**Kick-off: case-picking robot for narrow-aisle warehouses**

We sell storage equipment through integrators, who install and service it. They are asking for a self-driving robot that fetches cases from racks, collects a batch on board and delivers it, so that pickers need not walk the aisles or climb. Plan for 500 a year.

**Cases.** 600 x 400 and 400 x 300 mm, 120 to 330 mm high, up to 30 kg. They stand long side inward on plain flat shelves, flush with the front, and slide with friction up to 0.55. The robot carries eight, besides the one in hand.

**Racks.** On both sides of a 1.2 m aisle. Shelves stand from 0.5 to 4.1 m high. A 400 mm wide case has 70 mm free on each side and 120 mm behind.

**Building.** Ceiling 5.5 m. The robot turns round in 2 m cross aisles. Floor joints and dips reach 5 mm. The floor allows 900 kg gross. Position codes are already on the floor. Indoors, dry, with card dust.

**Pace.** At least 1.3 m/s driving and 0.75 m/s lifting. Six hours on a charge.

**Charging.** Our 48 V station has three contacts one above the other, 23 mm apart, the middle one 270 mm above the floor. The outer two carry power, the middle one a signal.

**Safety.** ISO 3691-4, in a fenced zone with trained staff. No single failure may drop the load.

**Service.** Integrators change cables and drives on site with hand tools.

Our works cuts, bends, welds, machines and coats metal, and assembles and tests machines. Regular suppliers cover castings, forgings, extrusions, plastics, rubber, gears, springs, plating, electronics and drives.

**Design reasoning**

**What the cases and the aisle demand**

A 30 kg case at friction 0.55 needs 30 x 9.81 x 0.55 = 162 N to slide. Its far face lies 600 mm behind the shelf's front, so 1,200 mm from the middle of the aisle. Nine cases weigh 270 kg. The top shelf is the worst place for tipping, as the robot pulls there while it may be empty.

I budget 450 kg for the empty robot. Adding up the pieces gives some 504 kg, so I size wheels and drives for 774 kg gross.

**Where eight cases go**

The trays stand one above the other behind a mast, at a pitch of 480 mm. That leaves about 95 mm over a 330 mm case as it slides in. Two stacks of four would lower the load's centre by two pitches, 0.96 m, but each case would then have to shift over 200 mm sideways in a 1.2 m aisle. That costs another axis.

The ceiling allows a fixed mast, so nothing telescopes upward. A fork ahead of the mast turns 95 degrees each way from the trays and serves both racks. The last 5 degrees square it up to a case.

**Getting hold of a case**

Plain shelves leave no room for tines underneath. Suction would depend on dusty card. Instead, two arms pass beside the case, and a finger on each swings down behind it. A pusher between the arms sends the case back out.

A single slide with 900 mm of stroke and 250 mm of overlap would be 1,150 mm long. With arms 508 mm wide its diagonal is 1,257 mm, too long to turn in the aisle. Two stages of 450 mm solve this. The fork sweeps a radius of 465 mm, and the fingers reach 1,255 mm.

On each side, one belt pulls the middle stage. A relay belt on that stage moves the inner one twice as fast, with half the force. The 200 W servo has a 15:1 reducer and a clutch that slips at 8.5 Nm. On a pulley of 19.1 mm radius that is 445 N, or 222 N at the fingers. Pulling from a tray sloped by 3 degrees takes 162 + 15 = 177 N.

The arms are 6 mm aluminium plates on miniature rails with a thin stack: 254 mm from the middle to the outside, so 54 mm beside a 400 mm case. Shims at the pusher and the tie let the rails run free.

**Lifting 4 m quickly**

A screw with 25 mm lead must turn at 1,800 rpm for 0.75 m/s. A 28 mm core, 3.6 m long, whirls at about 400 rpm. Toothed belts have no such limit.

Carriage, fork and case come to an estimated 100 kg, or 981 N. The 1.5 kW servo and 15:1 reducer give 1,550 N at 0.85 m/s. Two belts share the load, and either can hold the carriage, as nine of the 16 teeth on its pulley already carry 1,600 N. The motor has a brake, and a second one of 120 Nm sits on the cross shaft. The load needs 981 x 0.0407 = 40 Nm there.

Fork and case, 75 kg, hang 468 mm ahead of the belts: 344 Nm. Main rollers 310 mm apart turn this into 1,111 N, or 556 N each.

**One section for both columns**

Each column is a 60 x 160 mm extrusion in 6063-T6. It holds the belt groove, the roller track, a hollow for the belt's return and one for cables. At 500 robots we use 4.6 km a year, which justifies the die. The right column is the same section turned end for end.

The crossbars are slotted 40 x 40 mm profile. A full tray twists its bar with 294 x 0.217 = 64 Nm. Spring pins at the ends take this, as the screws' clearance would let the bar turn by over 1 degree.

**Turning the fork**

A crossed roller bearing carries the fork. The servo's 25:1 reducer and a 22-tooth pinion walking round a fixed 88-tooth ring make 100:1, for 50 Nm. Fork and case have about 75 x 0.3² = 6.8 kg m², so 120 degrees a second is reached in 0.3 s. The drive sits on a slotted plate: slid in, it frees the jointless belt; a jack screw tensions it.

**Standing still on an uneven floor**

If the chassis stood on springs, each millimetre of sag over the 1,150 mm castor base would move the mast's top by 4 mm. So four castors, rated 400 kg each, are bolted to the chassis, and only the drive wheels are sprung. They trail on swing arms with 7.6 mm of travel each way and press down with about 1,000 N.

At 0.5 m/s² the full robot needs 774 x 0.5 = 387 N, plus some 150 N for rolling. That is 27 Nm a wheel against 45 Nm rated, and friction of 0.27.

For sideways tipping, the worst castor position puts the edge 343 mm out. Even at 450 kg, the empty robot resists 450 x 9.81 x 0.343 = 1,514 Nm, or 327 N at 4.63 m. Arms run out cost some 15 N of this. The clutch slips first. The far castors may lift sooner, at (4,414 - 2,000) x 0.343 / 4.63 = 179 N, as the sprung wheels take 2,000 N off them; this is to be tested. The robot doesn't fall then. The drive wheel on that side, 416 mm out, follows the floor for its 7.6 mm, which leans the fork by 7.6 x 4.63 / (0.343 + 0.416) = 46 mm. After that the full 327 N stand against the clutch's 222 N and the arms' 15 N.

**Making it at 500 a year**

The chassis is laser-cut S235, its webs located by tabs, and welded. The mast's seats are faced afterwards, as welding moves them. Trays are 1.2 mm stainless sheet, bent, on two ribs. The large covers are vacuum-formed ABS, whose tools stay cheap to change at this volume. A formed sheet has no undercut, so the apron under the tail's lip is separate. The small chain hood is injection moulded.

Servos, reducers, bearings, rails, belts, castors, battery and safety devices are bought.

**Power and signals up the mast**

Two cable chains with loops of 40 mm radius serve the carriage. Power and control cables are 5 mm thick, so they bend at eight diameters; Ethernet is 4 mm. They plug in under the hoods, and can be changed without drawing wires through a column. A slip ring in the turning bearing takes them on. The fingers' lead pays out from a spring reel.

**Building and servicing**

Chassis, running gear, lift drive and electrics come first. The mast is assembled with its bars and bolted down, then gets its trays. The carriage is lowered in from above before the head closes the tracks. The fork is built on the bench. Covers go on last, with screws.

**Check against the brief**

- Cases and count: met by size; eight trays and the fork, 30 kg each. A full tray's 64 Nm bend its two ribs, 2.5 x 33 mm at the root, with 70 MPa of the steel's 205. Arms 432 mm apart leave a 300 mm wide case 66 mm of play each side, and nothing centres it. If it stands fully to one side, a far finger of 150 mm would just miss it. Fingers of 180 mm catch it on both sides, the far one by 30 mm; to be tested. Raised, they stand 105 + 180 - 36.5 = 249 mm above the deck. A shelf that takes a 330 mm case has that room; whether shelves for lower cases have it, the buyer must say.
- Aisle: met. The base is 970 mm wide, with 115 mm to each rack. The fork's lip stops 150 mm from the shelf, so a case bridges that gap.
- Room in the rack: met on a level floor, with 54 mm of 70 beside a case and 94 mm of 120 behind. A 5 mm dip under one end shifts the fork by 5 x 4.1 / 1.15 = 18 mm at the top shelf, more than the 16 mm to spare, so the robot must correct its place by the fork's camera; to be tested. Under one side, it shifts the fork by 5 x 4.1 / 0.686 = 30 mm in depth, more than the 26 mm left behind, so the reach must be corrected too. A 300 mm wide case needs 254 - 150 = 104 mm free on each side; the buyer must say if it has them.
- Shelves: met, the fork's deck travels from 394 to 4,561 mm, and its limit switches signal about 60 mm before each end.
- Ceiling: met, 4,930 of 5,500 mm.
- Cross aisle: met, the top corners of the leaning cases sweep about 1,680 of 2,000 mm.
- Floor dips: met for the drive wheels, with 7.6 mm of travel. The castors are rigid, so 5 mm under one side leans the top by some 34 mm; sway is to be tested. Joints that stand 5 mm high are missed: from rest, even with the load shared evenly, a pair of castors under 2,797 N needs 2,797 x 0.576 = 1,610 N, a friction of 0.8 at the drive wheels, more than a dusty floor gives. Larger castor wheels must be worked out.
- Gross mass: met at an estimated 774 of 900 kg, but the empty robot is over my own budget.
- Speeds: met, 1.5 and 0.85 m/s against 1.3 and 0.75. I estimate that the front castors unload from 0.9 m/s² with full trays, so a ramp of 0.8 m/s² would have little in hand. The controller keeps to 0.5 m/s² at every load, in emergency stops too, which leaves these castors 44% of their load; to be tested. From 1.5 m/s the robot then stops in 1.5² / (2 x 0.5) = 2.25 m, where 0.8 m/s² would take 1.41 m. So the scanners' protective field reaches 3 m at full speed, which leaves some 0.7 m for the time to react. If the power fails, the wheel brakes grip without a ramp; driving tail first, a friction of 774 x 0.9 / 2,000 = 0.35 then already unloads the front castors. Weaker brakes or a power reserve for the ramp must be designed in; this too is to be tested with full trays.
- Six hours: to be tested. The battery holds 48 x 42 = 2,016 Wh, or 336 W on average; the draw over a shift has yet to be added up.
- Charging contacts: met, at 247, 270 and 293 mm.
- Floor codes: a camera 100 mm above the floor reads them; to be tested.
- Dust: the main bearings are sealed, but rails and belts run open; to be tested.
- Load held after one failure: missed. Two belts and two brakes are there; to be tested. But the lift's encoder sits on the motor, so a broken reducer would go unseen. The cross shaft needs a sensor that drops the second brake; it isn't in the model yet.
- ISO 3691-4: missed. Scanners, bumpers, four stop buttons and two separate stop lines to every drive are there; to be tested. But the fork's belts run open, which relies on the fence. Trained staff go inside it, so fixed guards must cover the points where these belts run in; their room beside the moving arms and belt clamps has to be worked out.
- Service: met by layout for the plugged chain cables and the screwed drives, except the reach reducer: its shaft's bearings are pressed into the fork's sides, and a way to draw them with hand tools is still to be found. Cables inside the columns must still be drawn through.

The belt guards, the cross shaft's sensor and the gentler stop on a power failure aren't in the model that follows. It can't be released without them, as they keep someone from being hurt.

design.py (build123d, millimetres) builds the pieces and their assembly, and ends with product, the parts list, where each made piece names the folder of its shop programs. Its other words: bodies: what moves as one, the first standing still; joins: how the copies of a body hold; joints: a tree, each at 0 in the pose drawn; stops: copies that meet at the end of a range; loops: pins that close a linkage; couples: gears, screws, belts and cables; rolls: how it runs on the floor; springs: their two ends; cables: drawn only; order: each copy with the way it comes from, and how far; show: about six seconds of the product at work; along: threaded on before the wire is fixed; slings: cloth or cord fast to two bodies; carries: the load of its use; yearly: how many are made in a year; spec: the ratings, loads, sizes and flows of such a product; turn: leaves its place by turning; drives: what moves each axis; tools: tool points with their payload; unit: two parts of one bought reducer or screw. Part 1 of 6:

FILE: design.py
"""Case-handling warehouse robot: a differential-drive base, a twin-column mast with eight trays, and a turning telescopic fork."""
import math
from collections import namedtuple
from functools import cache

from build123d import *

# ---------------------------------------------------------------- sizes
# The origin lies on the floor between the drive wheels; the fork end is -y, the trays are +y. Sizes of paired pieces are those at +x.

# Base covers. A plan is (radius of both ends about the origin, half width, corner radius).
WALL, DRAFT, EDGE, WASHER_T = 3, 3, 10, 1.6
BUMPER_PLAN, LEDGE_PLAN, BODY_PLAN = (800, 485, 125), (785, 470, 110), (700, 466, 55)
APRON_PLAN, LIP_PLAN = (720, 466, 60), (785, 462, 70)
BUMPER_Z, BUMPER_H, BUMPER_W = 84, 22, 23
RIM_Z, LEDGE_Z, VALLEY_Z, LIP_Z, SHOULDER_Z = 100, 125, 187, 188, 225
VALLEY_X, SHOULDER_X = 303, 350
FRONT_SEAM, REAR_SEAM, SEAM_GAP = -420, 302, 1
HATCH_X, HATCH_Y, HATCH_RISE = 235, (-370, 110), 4
HUMP_X, HUMP_R, HUMP_Z, HUMP_SLOPE, HUMP_LEAN, HUMP_BACK = 250, 766, 375, 3.5, 22, 10
MAST_NOTCH_X, MAST_NOTCH_Y, DECK_END_Y = (300, 402), (136, 392), 205
CHEEK_NOTCH = (332, 80)  # a cheek dips in here when it lands on its buffer
FLANK_SCREW_Y, FLANK_SCREW_Z = (-300, 280), 112
ROUTER_R = 6.5  # inside corners of routed openings
LAMP_ANGLE, LAMP_L, LAMP_H, LAMP_Z = 33.5, 104, 20, (165, 193)
TAIL_LAMP_ANGLE, TAIL_LAMP_Z = 28.5, 202
VENT_Y, VENT_Z, VENT_L, VENT_H = 440, 156, 115, 56
PANEL_AT, SPEAKER_AT = (392, -345), (385, 525)
STOP_BUTTONS, STOP_BODY = [(400, -505), (-385, 495)], 35

FLOOR_Z, FLOOR_T, WEB_X, WEB_T, RIB_T = 30, 6, 276, 12, 6
FLOOR_TOP, WEB_OUT = FLOOR_Z + FLOOR_T, WEB_X + WEB_T
CHASSIS_X, BAY_Y, WEB_Y = 451, 436, 700
SIDE_DECK_Z, SIDE_DECK_T, END_DECK_Z, END_DECK_T = 162, 12, 112, 10
SIDE_TOP, END_TOP = SIDE_DECK_Z + SIDE_DECK_T, END_DECK_Z + END_DECK_T
MAST_SEAT_Y, MAST_SEAT_Z = 120, SIDE_TOP - 2  # the rear of each side deck is faced after welding, and the mast stands there
BUMPER_RAIL_T, BUMPER_RAIL_TOP, BUMPER_RAIL_ANGLES, BUMPER_RAIL_Y, BUMPER_LEAD_ANGLE = 4, 121, (-24, -12, 0, 12, 24), (450, 545), 64.5
END_DECK_PLAN, END_BAY_Y = tuple(size - BUMPER_W - BUMPER_RAIL_T for size in BUMPER_PLAN), 672
OUTRIGGER_Y, SHORT_RIB_Y, SHORT_RIB_X, CROSS_RIB_Y = (116, 318, BAY_Y - RIB_T), (-BAY_Y, -286, -220), 348, 104
RIB_WINDOW, RIB_WINDOW_Z = (130, 82, 15), 111
RIB_STRIP_L, RIB_STRIP_LEG, RIB_STRIP_WALL = 520, 6, 2  # a rubber strip covers the cross rib's top edge, where cables lie on it
WEB_TAB_Y, WEB_TAB_L, TAB_PLAY = (-370, 370), 40, 0.3  # the webs' tabs stand in the floor plate and place them for welding
WEB_WINDOWS, WEB_WINDOW_H, BATTERY_WINDOW = ((-410, -300), (-200, -80)), 70, (220, 260)  # they save weight; the battery's tray closes the floor's
LONG_POST, SHORT_POST = SHOULDER_Z - WALL - END_TOP, SHOULDER_Z - WALL - SIDE_TOP
SKIRT_T, SKIRT_Y, END_SKIRT_R, END_SKIRT_ANGLE = 3, 505, 764, 23.5
CASTOR_X, CASTOR_Y, CASTOR_D, CASTOR_W, CASTOR_H, CASTOR_TRAIL = 365, (590, -560), 75, 30, 100, 22  # rear and front; the width is that of one of the twin wheels
CASTOR_PLATE, CASTOR_HOLES, CASTOR_PLATE_T = (116, 80), (96, 60), 5

# Drive wheels and their suspension. Four castors on the chassis carry the mast. Each drive wheel trails on a swing arm,
# and a shock absorber under the arm's front end presses it down with 1000 N, whatever the load
WHEEL_D, WHEEL_W, WHEEL_X, WHEEL_HUB = 200, 50, 416, (386, 432)
AXLE_Z, PIVOT_Y, PIVOT_D, BUSH_D, SWING = WHEEL_D / 2, -250, 20, 23, 1.75
ARM_X, ARM_T, ARM_R, ARM_BACK, BOSS_X, BOSS_D, WELD_CHAMFER = 366, 12, 53, 90, 290, 40, 4
ARM_BUFFER, ARM_BUFFER_Y, BUFFER_EDGE = (20, 10), 75, 2  # a buffer under the side deck, each side of the pivot, ends the swing
SHOCK_FOOT, SHOCK_L, SHOCK_LEAN, SHOCK_PIN, SHOCK_EYE, CLEVIS_EAR, CLEVIS_PLAY = (-418, 50), 100, 30, (10, 20), 12, 7.5, 0.5
SHOCK_SPRING, SHOCK_FITTED = (40, 20, 76), 59  # outside, bore and free length; at 108 N/mm it is fitted with 1840 N
LUG_X, LUG_T, LUG_W = 380, 20, 60
PIN_PLAY, PIVOT_THREAD = 0.05, 21
PIVOT_NECK, BUSH_PRESS, LOCK_WASHER_T = 16 - PIN_PLAY, 0.05, 2.5

# Servo gear motors on the usual frames of 60, 80 and 110
Servo = namedtuple("Servo", "flange stator brake encoder shaft")
Planetary = namedtuple("Planetary", "d length pilot circle screw shaft collar shaft_l key ratio")
Bevel = namedtuple("Bevel", "side adapter bore holes screw key ratio")
WHEEL_MOTOR, WHEEL_GEAR = Servo(80, 110, 40, 30, 19), Planetary(90, 100, 68, 80, 6, 22, 20, 65, (6, 6, 32), 20)
TURN_MOTOR, TURN_GEAR = Servo(60, 56, 28, 20, 14), Planetary(60, 68, 40, 52, 5, 16, 6.5, 46, (5, 5, 32), 25)
LIFT_MOTOR, LIFT_GEAR = Servo(110, 150, 50, 30, 19), Bevel(120, 12, 25, 90, 6, (8, 7, 40), 15)
REACH_MOTOR, REACH_GEAR, REACH_CLUTCH = TURN_MOTOR, Bevel(64, 4, 12, 48, 4, (4, 4, 16), 15), (44, 16)

E_PLATE_X, E_PLATE_Y, E_PLATE_Z, E_PLATE_T = 262, (-600, -75), 42, 4
E_TOP, EAR, EAR_T = E_PLATE_Z + E_PLATE_T, 12, 3
DEVICES = {"Computer": [(130, 190, 58, 0, -515)], "Safety controller": [(110, 112, 70, -195, -505)], "Converter": [(130, 95, 38, 195, -495)],
           "Lift servo drive": [(130, 105, 55, -195, -335)], "Wheel servo drive": [(110, 85, 40, 195, -165), (110, 85, 40, -195, -165)],
           "Contactor": [(56, 56, 70, 205, -330)], "Fuse box": [(70, 150, 45, -10, -350)], "Precharge relay": [(60, 45, 30, 140, -345)], "Precharge resistor": [(50, 28, 24, 92, -345)]}
FLOOR_DEVICES, CAMERA_DEVICES = {"Brake resistor": [(165, 60, 30, 225, 430)]}, {"Floor camera": [(70, 70, 50, 0, 0)]}
BATTERY_DEVICES = {"Main fuse": [(80, 30, 32, 108, 390)], "Charge fuse": [(80, 30, 32, 108, 496)]}
CAMERA_Z, CAMERA_WINDOW, CAMERA_STAND = 100, (100, 70), (76, 108)  # from that height the camera sees 120 x 80 of the floor
# A plate under the sunken deck takes a technician's weight. It is screwed to the side decks, and six props on the floor plate carry its middle
TREAD_T, TREAD_X, TREAD_Y, TREAD_TAIL, TREAD_SCREW_X, TREAD_SCREW_Y = 4, 308, (-450, 75), (270, 135), 297, (-400, -160, 55)
TREAD_TOP, TREAD_PROPS = VALLEY_Z - WALL, [(side * x, y) for x, y in ((112, -421), (100, -135), (100, 85)) for side in (1, -1)]
TREAD_PAD, TREAD_PAD_Y = (420, 40, HATCH_RISE), (-280, -130, 20)  # rubber strips fill the raised panel
STAND_T, STAND_FOOT, CABLE_BRIDGE, CABLE_BRIDGE_Z = 3, 22, (170, 120), 133  # the bridge carries the battery's leads over the lift shaft
CLAMP_H, BATTERY_WAYS, CHAIN_WAYS = 16, ((-56, 5), (-44, 9), (44, 9), (56, 4)), ((-9, 5), (-3, 5), (3, 5), (9, 4))  # the cables in a clamp: place and diameter
SAFETY_BOARD, SAFETY_BOARD_AT, FORK_BOARD = (130, 90), (-10, -230), (110, 70)
SAFETY_PLUGS = [(x, -37) for x in (-41, -16, 2, 20, 42)] + [(22 * k, 37) for k in range(-2, 3)]
FORK_PLUGS = [(28 * k, y) for y in (-28, 28) for k in range(-1, 2)]
BOARD_T, BOARD_POST, BOARD_INSET = 1.6, 8, 5
BATTERY_X, BATTERY_Y, BATTERY_H, TRAY_SHEET, STRAP_Y, STRAP_T, STRAP_FOOT = 135, (335, 655), 250, 2, 575, 4, 38
BATTERY_Z = FLOOR_TOP + TRAY_SHEET
BATTERY_LEAD_Y = BATTERY_Y[0] - 20  # its leads run down between the low tie and its front, clear of both
BATTERY_TOP, FOAM_T, FOAM_FITTED, CHARGE_Y = BATTERY_Z + BATTERY_H, 5, 3.5, BATTERY_Y[0] + 95
SCANNER_Y, HOOD_Y, HOOD_X, HOOD_TOP, SCANNER_LEAD_Z, BUMPER_LEAD = 735, (688, 768), 46, 189, 137, (655, 90)
PORT_RECESS, PORT_Z, PORT_SIZE, PORT_Y, PORT_POST_Y, CONTACT_PITCH = 12, 270, (164, 84, 36), 734, 678, 23
CONTACT_Y, MAIN_SWITCH_AT, MAIN_SWITCH = PORT_Y + PORT_SIZE[2] - PORT_RECESS, (-120, 245), (50, 54, 22)  # the switch: side and depth of its body, and its neck
DEVICE_BOXES = {name: [(*box, z) for box in boxes] for devices, z in ((DEVICES, E_TOP), (FLOOR_DEVICES, FLOOR_TOP), (CAMERA_DEVICES, CAMERA_Z), (BATTERY_DEVICES, BATTERY_TOP))
                for name, boxes in devices.items()}

# Mast. In the column's section, a runs outward from its inner face and b rearward from its front.
COLUMN_X, COLUMN_Y, COLUMN_W, COLUMN_D, COLUMN_TOP = 330, 145, 60, 160, 4780
COLUMN_OUT, COLUMN_BACK = COLUMN_X + COLUMN_W, COLUMN_Y + COLUMN_D
GROOVE_B, GROOVE_A, TRACK_B, TRACK_A = (4, 32), 35, (36.8, 87.4), 24
RETURN_A, RETURN_B = 2.5, (92, 112)  # the wall is thin beside the belt's return, which has 4.5 to spare
PORTS = [(COLUMN_X + a, COLUMN_Y + b) for a, b in ((49, 38), (47, 106), (30, 151))]
FOOT_T, FOOT_X, FOOT_Y, GUSSET_T, GUSSET_TOP, GUSSET_Y = 10, (288, 448), (125, 420), 5, 455, (312, 385)
COLUMN_Z = MAST_SEAT_Z + FOOT_T
FOOT_SHIM_T, GUSSET_LAP = 1, (34, 80)  # the gussets stand clear of the column; shims of 0.5 to 1.5, picked on assembly, fill the gaps
BAR, BAR_Y, BAR_PORT, SLOT_LIP, SLOT_DEPTH = 40, 282, 13, 4.5, 12.2  # slot 8 profile
PIN_D, PIN_L, FOOT_PIN = 5, 20, (406, 137)  # spring pins take the twist at the ends of the bars, and place the mast
BAR_PINS = {1: [(k * BAR_PORT, k * BAR_PORT) for k in (1, -1)], 2: [(j * BAR_PORT, k * (BAR / 2 + BAR_PORT)) for j in (1, -1) for k in (1, -1)]}
TRAYS, TRAY_Z, TRAY_PITCH, UPPER_TIE_Z, LOW_TIE_Z = 8, 635, 480, 4500, 330
BAR_LEVELS = [TRAY_Z + k * TRAY_PITCH for k in range(TRAYS)] + [UPPER_TIE_Z, COLUMN_TOP - BAR / 2]
PAN_X, PAN_Y, PAN_T, PAN_WALL, PAN_TILT, FLARE_ANGLE, FLARE_L = 206, (-38, 498), 1.2, 40, 3, 35, 48  # a 600 x 400 case on it is 44 clear of the turning fork
TRAY_RIB_X, TRAY_RIB_T, TRAY_PAD_T, TRAY_PAD_HOLES = 110, 2.5, 8, 30
ROLLER_D, ROLLER_X, ROLLER_Y, EAR_X = 50, 208, -50, 212
GRIP_STRIP = (40, 500, 1)  # they hold a case on its tray, and are hard enough to let the fingers pull a full one off
GUARD_Y, GUARD, GUARD_RIB, REFLECTOR = 178, (32, 22, 24), 30, (60, 24, 1)  # a light beam down the mast, between trays and fork, finds a case that stands out
CARTON = (360, 515, 340)
DRIVE_COVER_X = 275
STATION_AT, EYE_AT, EYE_PLATE_T = (215, 1300), (272, 275), 10
BAND_Z, BAND_H, BAND_T, BAND_HOLES = 2830, 100, 2, (80, 76)  # a band round each column, level with the chain's hood
SLEEVE_X, SLEEVE_Y, SLEEVE_H, SLEEVE_WALL = (COLUMN_X + GROOVE_A + 3, COLUMN_OUT - 4), (COLUMN_Y + 4, COLUMN_Y + 25), 25, 1.2  # where the cables enter a column
HEAD_X, HEAD_Y, HEAD_H, HEAD_T, HEAD_SHEET, BEACON_LEAD = 398, (139, 311), 150, 8, 1.5, 130
BRIDGE_W, BRIDGE_Y, BRIDGE_Z, BRIDGE_T = 88, (141, 284), 115, 8

# Lift
Belt = namedtuple("Belt", "pitch width back land")
HTD8, HTD5_NARROW, HTD3 = Belt(8, 25, 1.6, 0.69), Belt(5, 9, 1.2, 0.57), Belt(3, 9, 0.85, 0.38)
LIFT_TEETH, LIFT_SPAN, LIFT_BELT_X = 32, 4728, 349.5
SHAFT_Y, SHAFT_Z, SHAFT_X, SHAFT_D = 204, 112, 382, LIFT_GEAR.bore
LIFT_GEAR_X, FALL_BRAKE_D, FALL_BRAKE_L, FLANGE_BOLTS = -204, 130, 72, 70
TORQUE_ARM_X, TORQUE_ARM_T, TORQUE_AT, TORQUE_BUSH = LIFT_GEAR_X - LIFT_GEAR.side / 2, 8, (540, 80), (24, 10, 16)  # the reducer rides on the shaft, and a rubber bush holds its arm
PULLEY_SPACER_X = (324, 334.5)  # from a bearing's ring to a pulley's flange
LIFT_KEYS = (LIFT_GEAR_X, WEB_X - FALL_BRAKE_L / 2, 359, -359)
IDLER_Z, IDLER_AXLE_D, TENSION_X = SHAFT_Z + LIFT_SPAN - COLUMN_TOP, 20, 29.5
BELT_WINDOW = (LIFT_BELT_X - 16.5, LIFT_BELT_X + 16.5), (SHAFT_Y - 48, SHAFT_Y + 48)
BUFFER_AT, BUFFER_D, BUFFER_H, BUFFER_PAD, BUFFER_PAD_HOLES = (308, 232), 40, 25, (26, 38, 20), 20  # two buffers take 100 J in 10 mm
LIMIT_X, LIMIT_Y, LIMIT_Z, SWITCH_BLOCK = 317, 252, (266, 4690), (24, 20, 44)  # a cheek's rear edge passes these switches some 60 before each buffer
HOME_GAP, SWITCH_L, HOME_WINDOW = 2, 62, (36, 40)  # the switches are flush ones, with a range of 4
CABLE_WAY, CABLE_WAY_D = (139, 63), 30

# Cable chains
CHAIN_X, CHAIN_W, CHAIN_H, CHAIN_R, CHAIN_WALL, CHAIN_PITCH = 371, 30, 20, 40, 1.5, 25
CHAIN_ANCHOR, CHAIN_LOOP, CHAIN_END, CHAIN_OUTLET, CHAIN_BRACKET_T = 2770, 1115, 1975, 2845, 4
CHAIN_GUIDE, CHAIN_GUIDE_Z = (20, 2), (330, CHAIN_ANCHOR - 6)
GUIDE_SLOT_L, GUIDE_HOLE = 8, 1  # one round hole places the guide; its other screws stand in slots
CHAIN_HOOD_LEAN = 4  # the hood's open end slants, so that the mould's halves shut there at an angle
CHAIN_SCREW_Z, CHAIN_CLAMP_T = (12, 32), 2  # a clamp on each end tongue grips the cables
CHAIN_PLUG, CHAIN_PLUG_X, CHAIN_PLUG_HOLES = (30, 21, 30), CHAIN_X + 6, 18  # under the hood they plug into the column's cables

# Carriage; its z counts from the top of its beam.
CARRIAGE_Z, BEAM_Y, BEAM_X, CHEEK_T = 1885, 110, 314, 8
CHEEK_OUT, CHEEK_Y, CHEEK_Z = BEAM_X + CHEEK_T, (BEAM_Y - BAR / 2, 250), (-2 * BAR, 300)
BUFFER_PAD_Y, BUFFER_PAD_Z = CHEEK_Y[1] - BUFFER_PAD[1] / 2, (CHEEK_Z[0] + BUFFER_PAD[2] / 2, CHEEK_Z[1] - BUFFER_PAD[2] / 2)
TRACK_Y, MAIN_ROLLER_Z, SIDE_ROLLER_Z, SIDE_BLOCK = COLUMN_Y + sum(TRACK_B) / 2, (-45, 265), (10, 215), (26, 18, 40)
SIDE_ROLLER_X, SIDE_BLOCK_Y, LIFT_CLAMP_Z = COLUMN_X + TRACK_A - 15.4, 204, 65  # shims under the roller blocks set the side play; they are left out
LIFT_CLAMP_L, LIFT_CLAMP_HOLES = 120, (-45, 0, 45)
BRACKET_X, BRACKET_T, BRACKET_Y, KNEE_X = 200, 6, -20, (-160, -95, 95, 160)
TURN_Y, HOUSING_R, HOUSING_BACK_X, HOUSING_H, SEAT_Z = -305, 130, 190, 35, 10
SLEW_BORE, SLEW_D, SLEW_H, SLEW_INNER, SLEW_OUTER, SLEW_PITCH = 90, 210, 25, 112, 187, 147.5
SLEW_SEAT, SLEW_RELIEF, PILOT_PLAY = SLEW_D + 0.12, 158, 0.06
RING_SKIRT, RING_RELIEF, GROOVE_TIP = 2, 226, 0.8  # the ring pulley's skirt centres it on the bearing
SLIP_RING_D, SLIP_RING_Z, SLIP_RING_HOLES, SLIP_RING_HEAD, DRIVER_ANGLE, DRIVER_HOLES = 56, (-26, 50), 88, 36, 135, (76, 92)
CARRIAGE_CLAMP_AT = (95, -110)
RING_TEETH, PINION_TEETH, TURN_BELT_TEETH, RING_H, RING_BORE, HUB_H, HUB_D, CABLE_BORE = 88, 22, 156, 28, 166, 35, 135, 76
TURN_STOP_R, TURN_STOP_D, TURN_STOP_H, TURN_HOME_R, TURN_OVER = 150, 20, 30, 195, 5  # the fork turns past each side, to square up to a case
# The turn drive stands on a slotted plate under the fork's floor. Slid in, it gives the belt 23 of slack; a jack screw pushes it out to tension it
TURN_PLATE, TURN_PLATE_T, TURN_PLATE_HOLES, TURN_SLIDE = (76, 120), 5, (36, 100), (2, 12)  # it slides so far out, and in
JACK_BLOCK, JACK_HOLES, JACK_GAP, JACK_Z = (12, 32, 12), 20, 15, -4.5
LIFT_RANGE = (COLUMN_Z + BUFFER_H - CARRIAGE_Z - CHEEK_Z[0], COLUMN_TOP - BUFFER_H - CARRIAGE_Z - CHEEK_Z[1])

# Fork; its x is the way it reaches, its z counts from the underside of its floor, and the arms' sizes are those drawn in.
FORK_Z, FORK_FLOOR_T, FORK_FRONT, FORK_FLOOR_R = CARRIAGE_Z + HOUSING_H + HUB_H, 10, 340, 440
FORK_TONGUE, FORK_WINDOWS = (425, 110), ((-195, -105), (210, 300))  # the windows keep off the home switch's circle
EDGE_BREAK = 0.3  # cut edges that a hand meets are chamfered on the mill or brushed; the break isn't drawn
STROKE, REACH = 450, 440
INNER_Y, MEMBER_T, RAIL_H, SIDE_T = 216, 6, 16, 8
MIDDLE_Y = INNER_Y + MEMBER_T + RAIL_H
SIDE_Y = MIDDLE_Y + MEMBER_T + RAIL_H
MEMBER_Z, MEMBER_FRONT, INNER_BACK, PUSHER_T = (85, 185), 354, -280, 8
MIDDLE_BACK, SIDE_BACK, BULKHEAD_X, BULKHEAD_T = INNER_BACK - PUSHER_T, -350, -291, 4
RAIL_Z, RAIL_L, RAIL_PITCH, BLOCK_X, BLOCK_L, BLOCK_HOLES = 150, 620, 40, (214, 320), 42, (20, 25)  # miniature rail 15
RAIL_X = MEMBER_FRONT - RAIL_L / 2
TIE_TOP, SHIM_T = MEMBER_Z[0] + 45, 0.5  # a shim at each end of pusher and tie is picked on assembly so that the rails run free
REACH_SHAFT_X, REACH_SHAFT_Z, REACH_TEETH, REACH_SPAN, REACH_BELT_Y, REACH_GEAR_Y = -328, FORK_FLOOR_T + REACH_GEAR.side / 2, 24, 620, 251, 130
REACH_KEYS, REACH_SHAFT_D = (REACH_GEAR_Y, 245, -245), REACH_GEAR.bore - 0.02  # it slides through reducer and pulleys
REACH_JOURNAL, REACH_SEAT, BEARING_FLANGE = (10.01, 6.5), 21.99, 1.5  # F6900 bearings: journal k6, seat M7
RELAY_TEETH, RELAY_X, RELAY_SPAN, RELAY_Z, RELAY_CLAMP_X, REACH_CLAMP_X = 22, -270, 612, 174.5, (-225, 300), -262
IDLER_TRAVEL, REACH_CLAMP_L, RELAY_CLAMP_L, REACH_CLAMP_Z = 10, 60, (24, 50), 74
STRAP_HOLES, IDLER_STRAP_T = (22, 36), 2  # a strap holds the top of each relay idler's axle
REACH_BUFFER, REACH_STOP, REACH_STOP_HOLES = (12, 12), (36, 14, 18), (17, 30)  # the belt clamps land on these buffers
REACH_STOP_X = REACH_CLAMP_X + STROKE + REACH_CLAMP_L / 2 + REACH_BUFFER[1]
# A finger is welded to a spindle that runs in two bushes outside its arm. The spindle's head is a nose that leads a case in, and the motor only turns it
FINGER_Z, FINGER_L, FINGER_T, FINGER_R, FINGER_PLATE_T, FINGER_MOTOR, FINGER_SHAFT = 105, 180, 6, 12, 3, (22, 72), 6
FINGER_HOUSING, FINGER_BUSH, FINGER_COLLAR, FINGER_NOSE = (24, 40, 40), (14, 12, 10), (22, 12), (37, 7, 33)
FINGER_Y, FINGER_HOUSING_HOLES, FINGER_FLANGE = INNER_Y + MEMBER_T + FINGER_HOUSING[0] / 2, (24, 22), 1
FINGER_GAP, FINGER_POSTS, FINGER_ROOM = 15, (-16, 16), (205, 128)
FINGER_SHIM, FINGER_FLOAT = (18, 12, 0.5), 0.1  # the collar stands 0.6 off its bush; a shim of 0.1 to 1, picked on assembly, leaves the float
COLLAR_Z = -FINGER_HOUSING[2] - FINGER_FLANGE - FINGER_FLOAT - FINGER_SHIM[2] - FINGER_COLLAR[1] / 2
FINGER_PLATE_X = MEMBER_FRONT - FINGER_HOUSING[2] - FINGER_GAP  # the front of the motor's plate
DECK_X, DECK_Y, DECK_Z, DECK_T = (-284, 450), 205, 36.5, 1.5  # its lip reaches as far as the fork has room to turn: 150 from a rack in an aisle of 1200
DECK_CORNER, DECK_LIP = (405, DECK_Y - 10), (16, 95, 6)
DECK_POSTS = [(x, side * y) for x, y in ((-190, 52), (20, 100), (230, 52), (395, 80)) for side in (1, -1)]  # they carry the deck under a case
COVER_Z, COVER_RIM, COVER_SEAT = (-22, 192), 275, 293
COVER_GROOVE_Z, GROOVE_W, GROOVE_DEPTH, GROOVE_FLANK = (33, 137), 13, 4, 35
COVER_LINE = [(345, 299), (30, 311), (-300, 302), (-372, COVER_RIM)]
COVER_SCREW_AT = [(x, z) for x in (-278, 320) for z in COVER_GROOVE_Z]
NOSE_R, NOSE_Y, NOSE_Z, NOSE_RIM, NOSE_PANEL, NOSE_RISE, NOSE_DRAFT = 460, 274.5, (-60, 192), -291, 212, 5, DRAFT
FORK_DRIVES_Y, FORK_BOARD_Y, FORK_GEAR_Z = (-205, -130), -22, 125
REEL, REEL_AT, FINGER_LEAD = (76, 56, 80), (66, 104), (66, 138)  # the fingers' lead pays out from a spring reel
# From the pusher's bush to the motors, the leads lie in channels that are screwed to the pusher's back and to the inner arms
CHANNEL_T, CHANNEL_EDGES, CHANNEL_GROOVE, CHANNEL_SCREW = 6, (-4, 13), 4, 7.5  # edges and screws count from the groove's middle
PUSHER_CHANNEL_L, PUSHER_CHANNEL_Y, ARM_CHANNEL_L, ARM_CHANNEL_AT = 130, (145, -13, -145), 440, (-30, 122)

# Bought pulleys, rollers and standoffs (thread, across flats, length, stud)
Pulley = namedtuple("Pulley", "flange bore key hub hub_l screw_at screw")
LIFT_PULLEY, TURN_PULLEY = Pulley(1.5, SHAFT_D, LIFT_GEAR.key, 48, 16, 23, 6), Pulley(1.5, TURN_GEAR.shaft, TURN_GEAR.key, 36, 10, 20, 5)
REACH_PULLEY, TURN_BELT_Z = Pulley(1.2, REACH_GEAR.bore, REACH_GEAR.key, 25, 9, 11, 4), RING_H / 2 - HUB_H - 0.5
LONG_STANDOFF, SHORT_STANDOFF, FOOT_STANDOFF, PORT_STANDOFF = ((6, 10, length, 8) for length in (LONG_POST, SHORT_POST, SHOULDER_Z - WALL - COLUMN_Z, PORT_Y - PORT_POST_Y - RIB_T))
BOARD_STANDOFF, COVER_STANDOFF, TURN_DOG = (3, 5.5, BOARD_POST, 6), (4, 7, COVER_SEAT - SIDE_Y - SIDE_T, 8), (6, 10, 20, 8)
DECK_STANDOFF, FLANK_STANDOFF, TERMINAL_STANDOFF = (4, 7, DECK_Z - DECK_T - FORK_FLOOR_T, 6), (4, 7, 8, 6), (6, 10, 30, 6)
TREAD_STANDOFF = (6, 10, TREAD_TOP - TREAD_T - FLOOR_TOP, 6)
Roller = namedtuple("Roller", "d width stud stud_l neck")
MAIN_ROLLER, SIDE_ROLLER = Roller(50, 20, 12, 16, 10), Roller(30, 14, 8, 14, 3)


def pitch_radius(belt, teeth):
    return belt.pitch * teeth / (2 * math.pi)


def belt_span(belt, teeth, n1, n2):
    """The distance between two pulleys that an endless belt of so many teeth needs."""
    r1, r2, span = pitch_radius(belt, n1), pitch_radius(belt, n2), belt.pitch * teeth / 3
    for _ in range(20):
        lean = math.asin((r1 - r2) / span)
        span = (belt.pitch * teeth - r1 * (math.pi + 2 * lean) - r2 * (math.pi - 2 * lean)) / (2 * math.cos(lean))
    return span


def span(half, middle=0):
    return middle - half, middle + half


def tan(degrees):
    return math.tan(math.radians(degrees))


def polar(radius, degrees):
    return radius * math.cos(math.radians(degrees)), radius * math.sin(math.radians(degrees))


TURN_SPAN = belt_span(HTD8, TURN_BELT_TEETH, RING_TEETH, PINION_TEETH)
JACK_X = TURN_PLATE[0] / 2 - TURN_SPAN + JACK_GAP + JACK_BLOCK[0] / 2
LIFT_RUN_Y = SHAFT_Y - pitch_radius(HTD8, LIFT_TEETH)


# ---------------------------------------------------------------- places
SIDES = (1, -1)
UP, DOWN, EAST, WEST, NORTH, SOUTH = (0, 0, 1), (0, 0, -1), (1, 0, 0), (-1, 0, 0), (0, 1, 0), (0, -1, 0)


def at(point, way=UP, x_way=None):
    """A place whose z axis points that way."""
    return Location(Plane(point, x_dir=x_way, z_dir=way))


def row(points, way):
    return [at(point, way) for point in points]


def paired(places, across=EAST):
    """These places, and their mirror images in the plane across that direction."""
    def image(vector):
        return vector - Vector(across) * (2 * vector.dot(Vector(across)))
    return places + [at(image(p.position), image(p.z_axis.direction), image(p.x_axis.direction)) for p in places]


def on(frames, places):
    return [frame * place for frame in (frames if isinstance(frames, list) else [frames]) for place in places]


def corners(du, dv):
    return [(u * du / 2, v * dv / 2) for u in SIDES for v in SIDES]


def ring(d, count, start=0):
    return [polar(d / 2, start + 360 * k / count) for k in range(count)]


def on_wall(plan, z0, angle, z):
    """A place on the round end of a drafted wall, its x axis level."""
    return Rot(0, 0, angle) * at((plan[0] - (z - z0) * tan(DRAFT), 0, z), (1, 0, tan(DRAFT)), NORTH)


HOME = Location()
HEAD, CARRIAGE = Pos(0, 0, COLUMN_TOP), Pos(0, 0, CARRIAGE_Z)
FORK = Pos(0, TURN_Y, FORK_Z) * Rot(0, 0, 180)
MIDDLE, INNER = FORK * Pos(REACH, 0, 0), FORK * Pos(2 * REACH, 0, 0)
TRAY_FRAMES = [Pos(0, BAR_Y, z) for z in BAR_LEVELS[:TRAYS]]
PAN = Pos(0, BAR / 2, BAR / 2) * Rot(-PAN_TILT, 0, 0)  # a tray falls to the rear, so that its case stays in
CASTORS = [(side * CASTOR_X, y) for y in CASTOR_Y for side in SIDES]
SHOCKS = paired([at((ARM_X + ARM_T / 2, *SHOCK_FOOT), (0, *polar(1, 90 - SHOCK_LEAN)), EAST)])
SHOCK_TOP = tuple(foot + rise for foot, rise in zip(SHOCK_FOOT, polar(SHOCK_L, 90 - SHOCK_LEAN)))
HEAD_LAMPS = [on_wall(BODY_PLAN, RIM_Z, -90 + side * LAMP_ANGLE, z) for side in SIDES for z in LAMP_Z]
TAIL_LAMPS = [on_wall(LIP_PLAN, LIP_Z, 90 - side * TAIL_LAMP_ANGLE, TAIL_LAMP_Z) for side in SIDES]
VENTS = paired([at((APRON_PLAN[1] - (VENT_Z - RIM_Z) * tan(DRAFT), VENT_Y, VENT_Z), (1, 0, tan(DRAFT)), NORTH)])
DECK_PANELS = paired([at((*PANEL_AT, SHOULDER_Z))])
FRONT_POST, REAR_POSTS, MIDDLE_POST, FOOT_POST = (420, -455), [(420, 455), (300, 600)], (420, -392), (428, 215)
LEDGE_POINTS = [(120, 750), (385, 642)]
TURN_STOPS = [polar(TURN_STOP_R, side * (97 + TURN_OVER)) for side in SIDES]
NOSE_TOP = at((NOSE_RIM - 16, 0, NOSE_Z[1] - 16 * tan(NOSE_DRAFT)), (-tan(NOSE_DRAFT), 0, 1), NORTH)
FORK_BOARD_PLACE = at((BULKHEAD_X - BULKHEAD_T - BOARD_POST, FORK_BOARD_Y, FORK_GEAR_Z), WEST, SOUTH)
SAFETY_BOARD_PLACE = Pos(*SAFETY_BOARD_AT, E_TOP + BOARD_POST)
FORK_DRIVE, FORK_CAMERA, LOAD_SENSOR = (80, 62, 30), (70, 34, 22), (32, 22, 24)
FORK_DRIVE_PLACES = [at((BULKHEAD_X - BULKHEAD_T, y, FORK_GEAR_Z - 3), WEST, NORTH) for y in FORK_DRIVES_Y]
FORK_CAMERA_PLACE, LOAD_SENSOR_PLACE = Pos(FORK_TONGUE[0] - 10, 0, FORK_FLOOR_T), Pos(120, 0, FORK_FLOOR_T)  # the camera looks out under the deck's lip, ahead of any case
BEACONS = paired([at((HEAD_X - 20, y, HEAD_H / 2), way, UP) for y, way in ((HEAD_Y[0] - HEAD_SHEET, SOUTH), (HEAD_Y[1] + HEAD_SHEET, NORTH))])
REEL_PLACE = at((BULKHEAD_X - BULKHEAD_T, *REEL_AT), WEST, NORTH)
REACH_HOME = at((INNER_BACK - HOME_GAP, 86, 165), EAST)
TIE_PADS = row([(BULKHEAD_X, y, 108) for y in span(165)], WEST)
MAIN_SWITCH_PLACE = at((MAIN_SWITCH_AT[0], PORT_POST_Y + RIB_T, MAIN_SWITCH_AT[1]), NORTH, EAST)
TERMINALS = row([(0, CONTACT_Y, PORT_Z + k * CONTACT_PITCH) for k in (-1, 0, 1)], SOUTH)
LIMIT_SWITCHES = [at((LIMIT_X, LIMIT_Y, z), SOUTH, UP) for z in LIMIT_Z]
BRIDGE_CLAMP = Pos(0, SHAFT_Y, CABLE_BRIDGE_Z)
CARRIAGE_CLAMPS = paired([at((*CARRIAGE_CLAMP_AT, 0), DOWN, EAST)])
FOOT_PINS = paired([at((*FOOT_PIN, COLUMN_Z))])
ARM_BUFFERS = paired(row([(ARM_X + ARM_T / 2, y, SIDE_DECK_Z) for y in span(ARM_BUFFER_Y, PIVOT_Y)], DOWN))
CROSSBAR_PINS = paired(row([(COLUMN_X + 6, BAR_Y + y, level + z) for level in BAR_LEVELS for y, z in BAR_PINS[1]], EAST))
BEAM_PINS = paired(row([(CHEEK_OUT, BEAM_Y + y, z - BAR) for y, z in BAR_PINS[2]], EAST))
RELAY_IDLERS = [(RELAY_X, 1), (RELAY_X + RELAY_SPAN, -1)]  # each with the way its strap points
BUMPER_LEAD_PLACE = Rot(0, 0, BUMPER_LEAD_ANGLE) * at((BUMPER_PLAN[0] - BUMPER_W, 0, BUMPER_LEAD[1]), EAST)
PUSHER_CHANNELS = [at((INNER_BACK, y, FINGER_LEAD[1]), WEST, SOUTH) for y in PUSHER_CHANNEL_Y]
ARM_CHANNELS = [at((ARM_CHANNEL_AT[0], side * (INNER_Y + MEMBER_T), ARM_CHANNEL_AT[1]), (0, side, 0), (side, 0, 0)) for side in SIDES]


def channel_holes(length):
    count = 2 + length // 200
    return row([((length - 40) * (k / (count - 1) - 0.5), CHANNEL_SCREW, CHANNEL_T) for k in range(count)], UP)


def board_holes(size):
    return corners(size[0] - 2 * BOARD_INSET, size[1] - 2 * BOARD_INSET)


def ears(place, length):
    return on(place, row([(0, side * (length + EAR) / 2, EAR_T) for side in SIDES], UP))


def device_ears(devices):
    return [ear for name in devices for length, _, _, x, y, z in DEVICE_BOXES[name] for ear in ears(Pos(x, y, z), length)]


def clamp_holes(ways):
    """The heads of a cable clamp's two screws."""
    return row([(x, 0, CLAMP_H) for x in (ways[0][0] - 12, ways[-1][0] + 12)], UP)


def stand_holes(size, y):
    """The screws in the feet of a hat-shaped stand on the floor plate."""
    return row([(u, y + v, FLOOR_TOP + STAND_T) for u, v in corners(size[0] - 24, size[1] + STAND_FOOT + 4)], UP)


def castor_screws(castors):
    return row([(x + u, y + v, CASTOR_H - CASTOR_PLATE_T) for x, y in castors for u, v in corners(*CASTOR_HOLES)], DOWN)


def bumper_rail_screws():
    """Round the rear deck's edge."""
    radius, half, z = END_DECK_PLAN[0] + BUMPER_RAIL_T, END_DECK_PLAN[1] + BUMPER_RAIL_T, END_TOP - END_DECK_T / 2
    return [Rot(0, 0, 90 + angle) * at((radius, 0, z), EAST) for angle in BUMPER_RAIL_ANGLES] + paired(row([(half, y, z) for y in BUMPER_RAIL_Y], EAST))


def rail_screws(y):
    """Screws in a rail that lies on the face at y."""
    xs = [RAIL_X - 300 + RAIL_PITCH * k for k in (2, 5, 7, 9, 11, 13, 15)]
    return paired(row([(x, y + 5.5, RAIL_Z) for x in xs], NORTH), NORTH)


def block_screws(y):
    return paired(row([(x + u, y, RAIL_Z + v) for x in BLOCK_X for u, v in corners(*BLOCK_HOLES)], NORTH), NORTH)


# Screws by their job: head, thread, length, and the places of their heads in the frame of their link. All but those of covers and belt tensioners go in with threadlocker.
Screws = namedtuple("Screws", "head d length places")
CAP, BUTTON, SUNK, SET, BOLT = "ISO4762", "ISO7380", "ISO10642", "ISO4026", "ISO4017"
PITCH = {3: 0.5, 4: 0.7, 5: 0.8, 6: 1, 8: 1.25, 10: 1.5, 12: 1.75}
KEY_DEPTH = {4: 2.5, 5: 3, 6: 3.5, 8: 4}  # in the shaft, DIN 6885
CLEARANCE = {3: 3.4, 4: 4.5, 5: 5.5, 6: 6.6, 8: 9, 10: 11, 12: 13.5}
BEAM_PORTS = [cell + port for cell in span(BAR / 2) for port in span(BAR_PORT)]
FALL_BRAKE_HOLES = ring(112, 3, 60)
BASE_SCREWS = {
    "Castor screw": Screws(CAP, 8, 25, castor_screws(CASTORS[2:])),
    "Rear castor screw": Screws(CAP, 8, 25, castor_screws(CASTORS[:2])),
    "Bumper rail screw": Screws(BUTTON, 4, 12, on([HOME, Rot(0, 0, 180)], bumper_rail_screws())),
    "Pivot screw": Screws(CAP, 8, 20, paired([at((WEB_X - 2, PIVOT_Y, AXLE_Z), WEST)])),
    "Lug screw": Screws(CAP, 10, 30, paired(row([(LUG_X + LUG_T / 2, y, SIDE_TOP) for y in span(18, PIVOT_Y)], UP))),
    "Wheel reducer screw": Screws(CAP, 6, 25, paired(row([(ARM_X + ARM_T, y, AXLE_Z + z) for y, z in ring(WHEEL_GEAR.circle, 4, 45)], EAST))),
    "Wheel screw": Screws(CAP, 8, 20, paired([at((WHEEL_HUB[1] + 2 + LOCK_WASHER_T, 0, AXLE_Z), EAST)])),
    "Skirt screw": Screws(BUTTON, 5, 12, paired(row([(CHASSIS_X + SKIRT_T, y, (SIDE_DECK_Z + MAST_SEAT_Z) / 2) for y in (-340, -125, 125, 340)], EAST))),
    "Lift gearbox screw": Screws(SUNK, 6, 20, row([(TORQUE_ARM_X - TORQUE_ARM_T, SHAFT_Y + u, SHAFT_Z + v) for u, v in corners(LIFT_GEAR.holes, LIFT_GEAR.holes)], WEST)),
    "Fall brake screw": Screws(CAP, 6, 80, row([(WEB_X - FALL_BRAKE_L, SHAFT_Y + y, SHAFT_Z + z) for z, y in FALL_BRAKE_HOLES], WEST)),
    "Flange bearing screw": Screws(BOLT, 10, 25, paired(row([(WEB_OUT + 14, SHAFT_Y + y, SHAFT_Z + z) for y, z in corners(FLANGE_BOLTS, FLANGE_BOLTS)], EAST))),
    "Bearing set screw": Screws(SET, 6, 6, paired([at((WEB_OUT + 31, SHAFT_Y, SHAFT_Z + SHAFT_D / 2 + 6))])),
    "Lift pulley set screw": Screws(SET, 6, 8, paired([at((LIFT_BELT_X + 23, SHAFT_Y, SHAFT_Z + SHAFT_D / 2 + 3 + 8))])),
    "Electrical plate screw": Screws(CAP, 6, 16, row([(x, y, E_TOP) for x in span(E_PLATE_X - 14) for y in (E_PLATE_Y[0] + 14, E_PLATE_Y[1] - 14)], UP)),
    "Deck plate screw": Screws(SUNK, 4, 20, paired(row([(TREAD_SCREW_X, y, TREAD_TOP) for y in TREAD_SCREW_Y], UP))),
    "Device screw": Screws(CAP, 4, 8, device_ears(DEVICES)),
    "Floor device screw": Screws(CAP, 4, 8, device_ears(FLOOR_DEVICES)),
    "Stand screw": Screws(CAP, 4, 8, stand_holes(CAMERA_STAND, 0) + stand_holes(CABLE_BRIDGE, SHAFT_Y)),
    "Floor camera screw": Screws(CAP, 4, 8, device_ears(CAMERA_DEVICES)),
    "Fuse holder screw": Screws(CAP, 4, 8, device_ears(BATTERY_DEVICES)),
    "Lead clamp screw": Screws(CAP, 4, 20, on(BRIDGE_CLAMP, clamp_holes(BATTERY_WAYS))),
    "Main switch screw": Screws(CAP, 4, 8, ears(MAIN_SWITCH_PLACE, MAIN_SWITCH[0])),
    "Terminal screw": Screws(CAP, 6, 10, on(TERMINALS, [Pos(0, 0, TERMINAL_STANDOFF[2] + WASHER_T)])),
    "Safety board screw": Screws(CAP, 3, 6, on(SAFETY_BOARD_PLACE, row([(u, v, BOARD_T) for u, v in board_holes(SAFETY_BOARD)], UP))),
    "Battery strap screw": Screws(CAP, 6, 10, paired(row([(BATTERY_X + 30, y, FLOOR_TOP + STRAP_T) for y in span(14, STRAP_Y)], UP))),
    "Scanner screw": Screws(CAP, 4, 12, row([(x, end * (SCANNER_Y + 21), END_TOP + 5) for end in SIDES for x in span(35)], UP)),
    "Contact screw": Screws(CAP, 5, 30, row([(x, PORT_Y, PORT_Z + k * CONTACT_PITCH) for k in (-1, 0, 1) for x in span(45)], SOUTH)),
    "Port screw": Screws(CAP, 6, 35, row([(x, PORT_Y + PORT_SIZE[2] - 9, PORT_Z) for x in span(73)], NORTH)),
    "Front cover screw": Screws(BUTTON, 6, 12, paired([at((*FRONT_POST, SHOULDER_Z + WASHER_T))])),
    "Front ledge screw": Screws(BUTTON, 6, 12, paired(row([(x, -y, LEDGE_Z + WASHER_T) for x, y in LEDGE_POINTS], UP))),
    "Middle cover screw": Screws(BUTTON, 6, 12, paired(row([(*point, SHOULDER_Z + WASHER_T) for point in (MIDDLE_POST, FOOT_POST)], UP))),
    "Flank screw": Screws(BUTTON, 4, 8, paired(row([(BODY_PLAN[1] - (FLANK_SCREW_Z - 4 - RIM_Z) * tan(DRAFT), y, FLANK_SCREW_Z) for y in FLANK_SCREW_Y], EAST))),
    "Apron screw": Screws(BUTTON, 6, 12, paired(row([(x, y, LEDGE_Z + WASHER_T) for x, y in LEDGE_POINTS], UP))),
    "Rear cover screw": Screws(BUTTON, 6, 12, paired(row([(*point, SHOULDER_Z + WASHER_T) for point in REAR_POSTS], UP))),
    "Column foot screw": Screws(CAP, 8, 30, paired(row([(*port, MAST_SEAT_Z) for port in PORTS], DOWN))),
    "Gusset screw": Screws(CAP, 6, 80, paired(row([(COLUMN_OUT + FOOT_SHIM_T + GUSSET_T, COLUMN_BACK - 20, z) for z in range(385, GUSSET_TOP, 20)], EAST))),  # through both gussets and the column
    "Foot screw": Screws(CAP, 10, 20, paired(row([(x, y, COLUMN_Z) for x, y in ((426, 150), (426, 335), (426, 402), (312, 335), (312, 402))], UP))),
    "Crossbar screw": Screws(CAP, 6, 20, paired(row([(COLUMN_X + 6, BAR_Y, level + z) for level in BAR_LEVELS for z in span(BAR_PORT)], EAST))),
    "Low tie screw": Screws(CAP, 6, 20, paired(row([(COLUMN_X + 6, BAR_Y, LOW_TIE_Z + z) for z in BEAM_PORTS[::3]], EAST))),
    "Drive cover screw": Screws(BUTTON, 6, 12, row([(x, BAR_Y - BAR / 2 - HEAD_SHEET, LOW_TIE_Z - BAR / 2) for x in span(DRIVE_COVER_X - 15)], SOUTH)),
    "Station screw": Screws(CAP, 4, 25, paired(row([(COLUMN_OUT + 20, STATION_AT[0], z) for z in span(38, STATION_AT[1])], EAST))),
    "Band screw": Screws(BUTTON, 4, 8, paired(row([(COLUMN_OUT + BAND_T, COLUMN_BACK - 62 + y, BAND_Z + z) for y, z in corners(*BAND_HOLES)], EAST))),
    "Chain anchor screw": Screws(BUTTON, 4, 8, paired(row([(CHAIN_X, COLUMN_Y - CHAIN_WALL - CHAIN_CLAMP_T, CHAIN_ANCHOR + z) for z in CHAIN_SCREW_Z], SOUTH))),
    "Chain plug screw": Screws(BUTTON, 4, 25, paired(row([(CHAIN_X - 10, COLUMN_Y - CHAIN_PLUG[1], z) for z in span(CHAIN_PLUG_HOLES / 2, CHAIN_OUTLET)], SOUTH))),
    "Chain hood screw": Screws(BUTTON, 4, 6, paired(row([(CHAIN_X, COLUMN_Y - 2, CHAIN_OUTLET + z) for z in (38, 52)], SOUTH))),
    "Chain guide screw": Screws(BUTTON, 4, 6, paired(row([(CHAIN_X - 28, COLUMN_Y - CHAIN_GUIDE[1], sum(CHAIN_GUIDE_Z) / 2 + 790 * k) for k in (-1.5, -0.5, 0.5, 1.5)], SOUTH))),

    "Switch block screw": Screws(CAP, 4, 30, row([(COLUMN_X - SWITCH_BLOCK[0], BAR_Y, z + v) for z in LIMIT_Z for v in span(15)], WEST)),
}
TRAY_SCREWS = {
    "Tray screw": Screws(CAP, 6, 35, row([(x + u, SLOT_DEPTH - BAR / 2, 0) for x in span(TRAY_RIB_X) for u in span(TRAY_PAD_HOLES / 2)], SOUTH)),
    "Roller ear screw": Screws(CAP, 6, 14, paired([at((EAR_X + 24, -BAR / 2 - 3, 0), SOUTH)])),
}
HEAD_SCREWS = {
    "Head screw": Screws(CAP, 8, 30, paired(row([(*port, HEAD_T) for port in PORTS], UP))),
    "Tension screw": Screws(BOLT, 8, 80, paired(row([(x, SHAFT_Y, BRIDGE_Z + BRIDGE_T) for x in span(TENSION_X, LIFT_BELT_X)], UP))),
    "Head cover screw": Screws(BUTTON, 4, 10, [at((x, y, HEAD_T / 2), way) for y, way in ((HEAD_Y[0] - HEAD_SHEET, SOUTH), (HEAD_Y[1] + HEAD_SHEET, NORTH)) for x in span(270)]),
    "Head end screw": Screws(BUTTON, 4, 10, paired(row([(HEAD_X + 2, y, HEAD_T / 2) for y in (160, 280)], EAST))),
    "Case guard screw": Screws(CAP, 4, 10, ears(Pos(0, GUARD_Y, HEAD_T), GUARD[0])),
}
CARRIAGE_SCREWS = {
    "Chain end screw": Screws(BUTTON, 4, 8, paired(row([(CHAIN_X, COLUMN_Y - 2 * CHAIN_R - CHAIN_WALL - CHAIN_CLAMP_T, CHAIN_END - CARRIAGE_Z + z) for z in CHAIN_SCREW_Z], SOUTH))),
    "Beam screw": Screws(BUTTON, 6, 25, paired(row([(CHEEK_OUT, BEAM_Y, z - BAR) for z in BEAM_PORTS], EAST))),
    "Roller block screw": Screws(CAP, 5, 20, paired(row([(BEAM_X, SIDE_BLOCK_Y - SIDE_BLOCK[1] / 2, z + v) for z in SIDE_ROLLER_Z for v in span(13)], WEST))),
    "Buffer pad screw": Screws(CAP, 8, 35, paired(row([(BEAM_X - BUFFER_PAD[0], y, z) for z in BUFFER_PAD_Z for y in span(BUFFER_PAD_HOLES / 2, BUFFER_PAD_Y)], WEST))),
    "Lift clamp screw": Screws(CAP, 6, 16, paired(row([(BEAM_X, LIFT_RUN_Y, LIFT_CLAMP_Z + v) for v in LIFT_CLAMP_HOLES], WEST))),
    "Chain bracket screw": Screws(CAP, 4, 12, paired(row([(BEAM_X, 120, CHAIN_END - CARRIAGE_Z + 22 + v) for v in span(16)], WEST))),
    "Arm bracket screw": Screws(CAP, 6, 16, row([(x, BEAM_Y - BAR / 2 - BRACKET_T, z) for x in (-183, 0, 183) for z in span(BAR / 2, -BAR)], SOUTH)),
    "Carriage arm screw": Screws(CAP, 6, 16, row([(x, y, SEAT_Z) for x in (-128, -45, 45, 128) for y in (0, 56)], UP)),
    "Outer ring screw": Screws(CAP, 8, 55, row([(x, TURN_Y + y, HOUSING_H + RING_H - 8) for x, y in ring(SLEW_OUTER, 12)], UP)),
    "Slip ring screw": Screws(CAP, 4, 12, row([(x, TURN_Y + y, -4) for x, y in ring(SLIP_RING_HOLES, 4, 45)], DOWN)),
    "Cable clamp screw": Screws(CAP, 4, 25, on(CARRIAGE_CLAMPS, clamp_holes(CHAIN_WAYS))),
}
FORK_SCREWS = {
    "Inner ring screw": Screws(CAP, 8, 65, row([(x, y, FORK_FLOOR_T) for x, y in ring(SLEW_INNER, 12)], UP)),
    "Turn reducer screw": Screws(SUNK, 5, 16, row([(x - TURN_SPAN, y, -TURN_PLATE_T) for x, y in ring(TURN_GEAR.circle, 4, 45)], DOWN)),
    "Turn plate screw": Screws(CAP, 6, 16, row([(x - TURN_SPAN, y, -TURN_PLATE_T - WASHER_T) for x, y in corners(*TURN_PLATE_HOLES)], DOWN)),
    "Jack block screw": Screws(CAP, 4, 20, row([(JACK_X, y, -JACK_BLOCK[2]) for y in span(JACK_HOLES / 2)], DOWN)),
    "Jack screw": Screws(SET, 5, 30, [at((TURN_PLATE[0] / 2 - TURN_SPAN + 30, 0, JACK_Z), EAST)]),
    "Turn pulley set screw": Screws(SET, 5, 6, [at((-TURN_SPAN - TURN_GEAR.shaft / 2 - 2 - 6, 0, TURN_BELT_Z - TURN_PULLEY.screw_at), WEST)]),
    "Reach gearbox screw": Screws(CAP, 4, 16, row([(REACH_SHAFT_X + u, REACH_GEAR_Y + v, 0) for u, v in corners(REACH_GEAR.holes, REACH_GEAR.holes)], DOWN)),
    "Reach pulley set screw": Screws(SET, 4, 5, paired([at((REACH_SHAFT_X, REACH_BELT_Y - 11, REACH_SHAFT_Z + REACH_GEAR.bore / 2 + 1.5 + 5))], NORTH)),
    "Fork side screw": Screws(CAP, 5, 20, paired(row([(x, SIDE_Y + SIDE_T, FORK_FLOOR_T / 2) for x in (-240, -100, 40, 180, 290)], NORTH), NORTH)),
    "Reach idler screw": Screws(CAP, 8, 40, paired([at((REACH_SHAFT_X + REACH_SPAN, REACH_BELT_Y - 8, REACH_SHAFT_Z), SOUTH)], NORTH)),
    "Reach stop screw": Screws(CAP, 4, 20, paired(row([(REACH_STOP_X + x, SIDE_Y + SIDE_T, REACH_CLAMP_Z) for x in REACH_STOP_HOLES], NORTH), NORTH)),
    "Driver screw": Screws(CAP, 4, 10, row([(*polar(r, DRIVER_ANGLE), FORK_FLOOR_T + 2) for r in DRIVER_HOLES], UP)),
    "Side block screw": Screws(CAP, 3, 12, block_screws(SIDE_Y + SIDE_T)),
    "Side clamp screw": Screws(CAP, 3, 12, paired(row([(x, SIDE_Y + SIDE_T, RELAY_Z) for x in span(7, RELAY_CLAMP_X[1])], NORTH), NORTH)),
    "Bulkhead screw": Screws(CAP, 4, 10, row([(BULKHEAD_X + 17, y, FORK_FLOOR_T + BULKHEAD_T) for y in (-170, -70, 70, 170)], UP)),
    "Fork drive screw": Screws(CAP, 4, 8, [ear for place in FORK_DRIVE_PLACES for ear in ears(place, FORK_DRIVE[0])] + ears(REEL_PLACE, REEL[0])),
    "Fork board screw": Screws(CAP, 3, 6, on(FORK_BOARD_PLACE, row([(u, v, BOARD_T) for u, v in board_holes(FORK_BOARD)], UP))),
    "Fork sensor screw": Screws(CAP, 4, 10, ears(LOAD_SENSOR_PLACE, LOAD_SENSOR[0]) + ears(FORK_CAMERA_PLACE, FORK_CAMERA[0])),
    "Fork deck screw": Screws(BUTTON, 4, 8, paired(row([(x, DECK_Y + 13, FORK_FLOOR_T + DECK_T) for x in (-200, 20, 240)], UP), NORTH)),
    "Side cover screw": Screws(BUTTON, 4, 10, paired(row([(x, COVER_SEAT + WALL, z) for x, z in COVER_SCREW_AT], NORTH), NORTH)),
    "Nose screw": Screws(BUTTON, 4, 8, [NOSE_TOP * Pos(u, 0, 0) for u in (-180, 0, 180)]),
}
MIDDLE_SCREWS = {
    "Middle rail screw": Screws(CAP, 3, 10, rail_screws(MIDDLE_Y + MEMBER_T)),
    "Middle block screw": Screws(CAP, 3, 10, block_screws(MIDDLE_Y + MEMBER_T)),
    "Relay idler screw": Screws(CAP, 3, 25, paired(row([(x, MIDDLE_Y + MEMBER_T / 2, MEMBER_Z[1] + IDLER_STRAP_T) for x, _ in RELAY_IDLERS], UP), NORTH)),
    "Idler strap screw": Screws(BUTTON, 3, 8, paired(row([(x + way * u, MIDDLE_Y + MEMBER_T / 2, MEMBER_Z[1] + IDLER_STRAP_T) for x, way in RELAY_IDLERS for u in STRAP_HOLES], UP), NORTH)),
    "Reach clamp screw": Screws(CAP, 4, 16, paired(row([(x, MIDDLE_Y, REACH_CLAMP_Z) for x in span(12, REACH_CLAMP_X)], SOUTH), NORTH)),
    "Stage tie screw": Screws(BUTTON, 4, 16, paired(row([(MIDDLE_BACK + PUSHER_T / 2, MIDDLE_Y + MEMBER_T, z) for z in (95, 120)], NORTH), NORTH)),
}
INNER_SCREWS = {
    "Inner rail screw": Screws(CAP, 3, 10, rail_screws(INNER_Y + MEMBER_T)),
    "Inner stop screw": Screws(CAP, 6, 6, paired([at((BLOCK_X[0] - BLOCK_L / 2 - STROKE - 11, INNER_Y + MEMBER_T, RAIL_Z - 13), NORTH)], NORTH)),  # it meets a block only if a relay belt breaks
    "Inner clamp screw": Screws(BUTTON, 3, 10, paired(row([(x, INNER_Y, RELAY_Z) for x in span(7, RELAY_CLAMP_X[0])], SOUTH), NORTH)),
    "Pusher screw": Screws(BUTTON, 4, 16, paired(row([(INNER_BACK + PUSHER_T / 2, INNER_Y + MEMBER_T, z) for z in (95, 120, 172)], NORTH), NORTH)),
    "Channel screw": Screws(SUNK, 3, 12, on(PUSHER_CHANNELS, channel_holes(PUSHER_CHANNEL_L)) + on(ARM_CHANNELS, channel_holes(ARM_CHANNEL_L))),
    "Finger housing screw": Screws(CAP, 4, 30, paired(row([(MEMBER_FRONT - FINGER_HOUSING[2] / 2 + u, FINGER_Y + FINGER_HOUSING[0] / 2, FINGER_Z + v) for u, v in corners(*FINGER_HOUSING_HOLES)], NORTH), NORTH)),
    "Finger motor screw": Screws(SUNK, 3, 8, paired(row([(FINGER_PLATE_X, FINGER_Y, z) for z in span(8, FINGER_Z)], EAST), NORTH)),
    "Finger set screw": Screws(SET, 4, 8, paired([at((MEMBER_FRONT + COLLAR_Z, FINGER_Y + FINGER_SHAFT / 2 - 0.5 + 8, FINGER_Z), NORTH)], NORTH)),
    "Finger post screw": Screws(CAP, 3, 25, paired(row([(FINGER_PLATE_X - FINGER_PLATE_T, FINGER_Y, FINGER_Z + z) for z in FINGER_POSTS], WEST), NORTH)),
}
SCREWS = {**BASE_SCREWS, **TRAY_SCREWS, **HEAD_SCREWS, **CARRIAGE_SCREWS, **FORK_SCREWS, **MIDDLE_SCREWS, **INNER_SCREWS}


# ---------------------------------------------------------------- features that many pieces share
BOTTOM, TOP = (Align.CENTER, Align.CENTER, Align.MIN), (Align.CENTER, Align.CENTER, Align.MAX)
CUT, KEEP = Mode.SUBTRACT, Mode.INTERSECT


def slab(xs, ys, zs, mode=Mode.ADD):
    """A box between two values on each axis."""
    with Locations((sum(xs) / 2, sum(ys) / 2, sum(zs) / 2)):
        Box(abs(xs[1] - xs[0]), abs(ys[1] - ys[0]), abs(zs[1] - zs[0]), mode=mode)


def rod(d, z0, z1, mode=Mode.ADD):
    with Locations((0, 0, min(z0, z1))):
        Cylinder(d / 2, abs(z1 - z0), align=BOTTOM, mode=mode)


def patch(us, vs, radius=0, mode=Mode.ADD):
    """A rectangle between two values on each axis of a sketch."""
    with Locations((sum(us) / 2, sum(vs) / 2)):
        size = abs(us[1] - us[0]), abs(vs[1] - vs[0])
        RectangleRounded(*size, radius, mode=mode) if radius else Rectangle(*size, mode=mode)


def outline(*points, mode=Mode.ADD):
    clockwise = sum((b[0] - a[0]) * (b[1] + a[1]) for a, b in zip(points, points[1:] + points[:1])) > 0
    Polygon(*(points[::-1] if clockwise else points), align=None, mode=mode)


def circles(d, points, mode=CUT):
    with Locations(*points):
        Circle(d / 2, mode=mode)
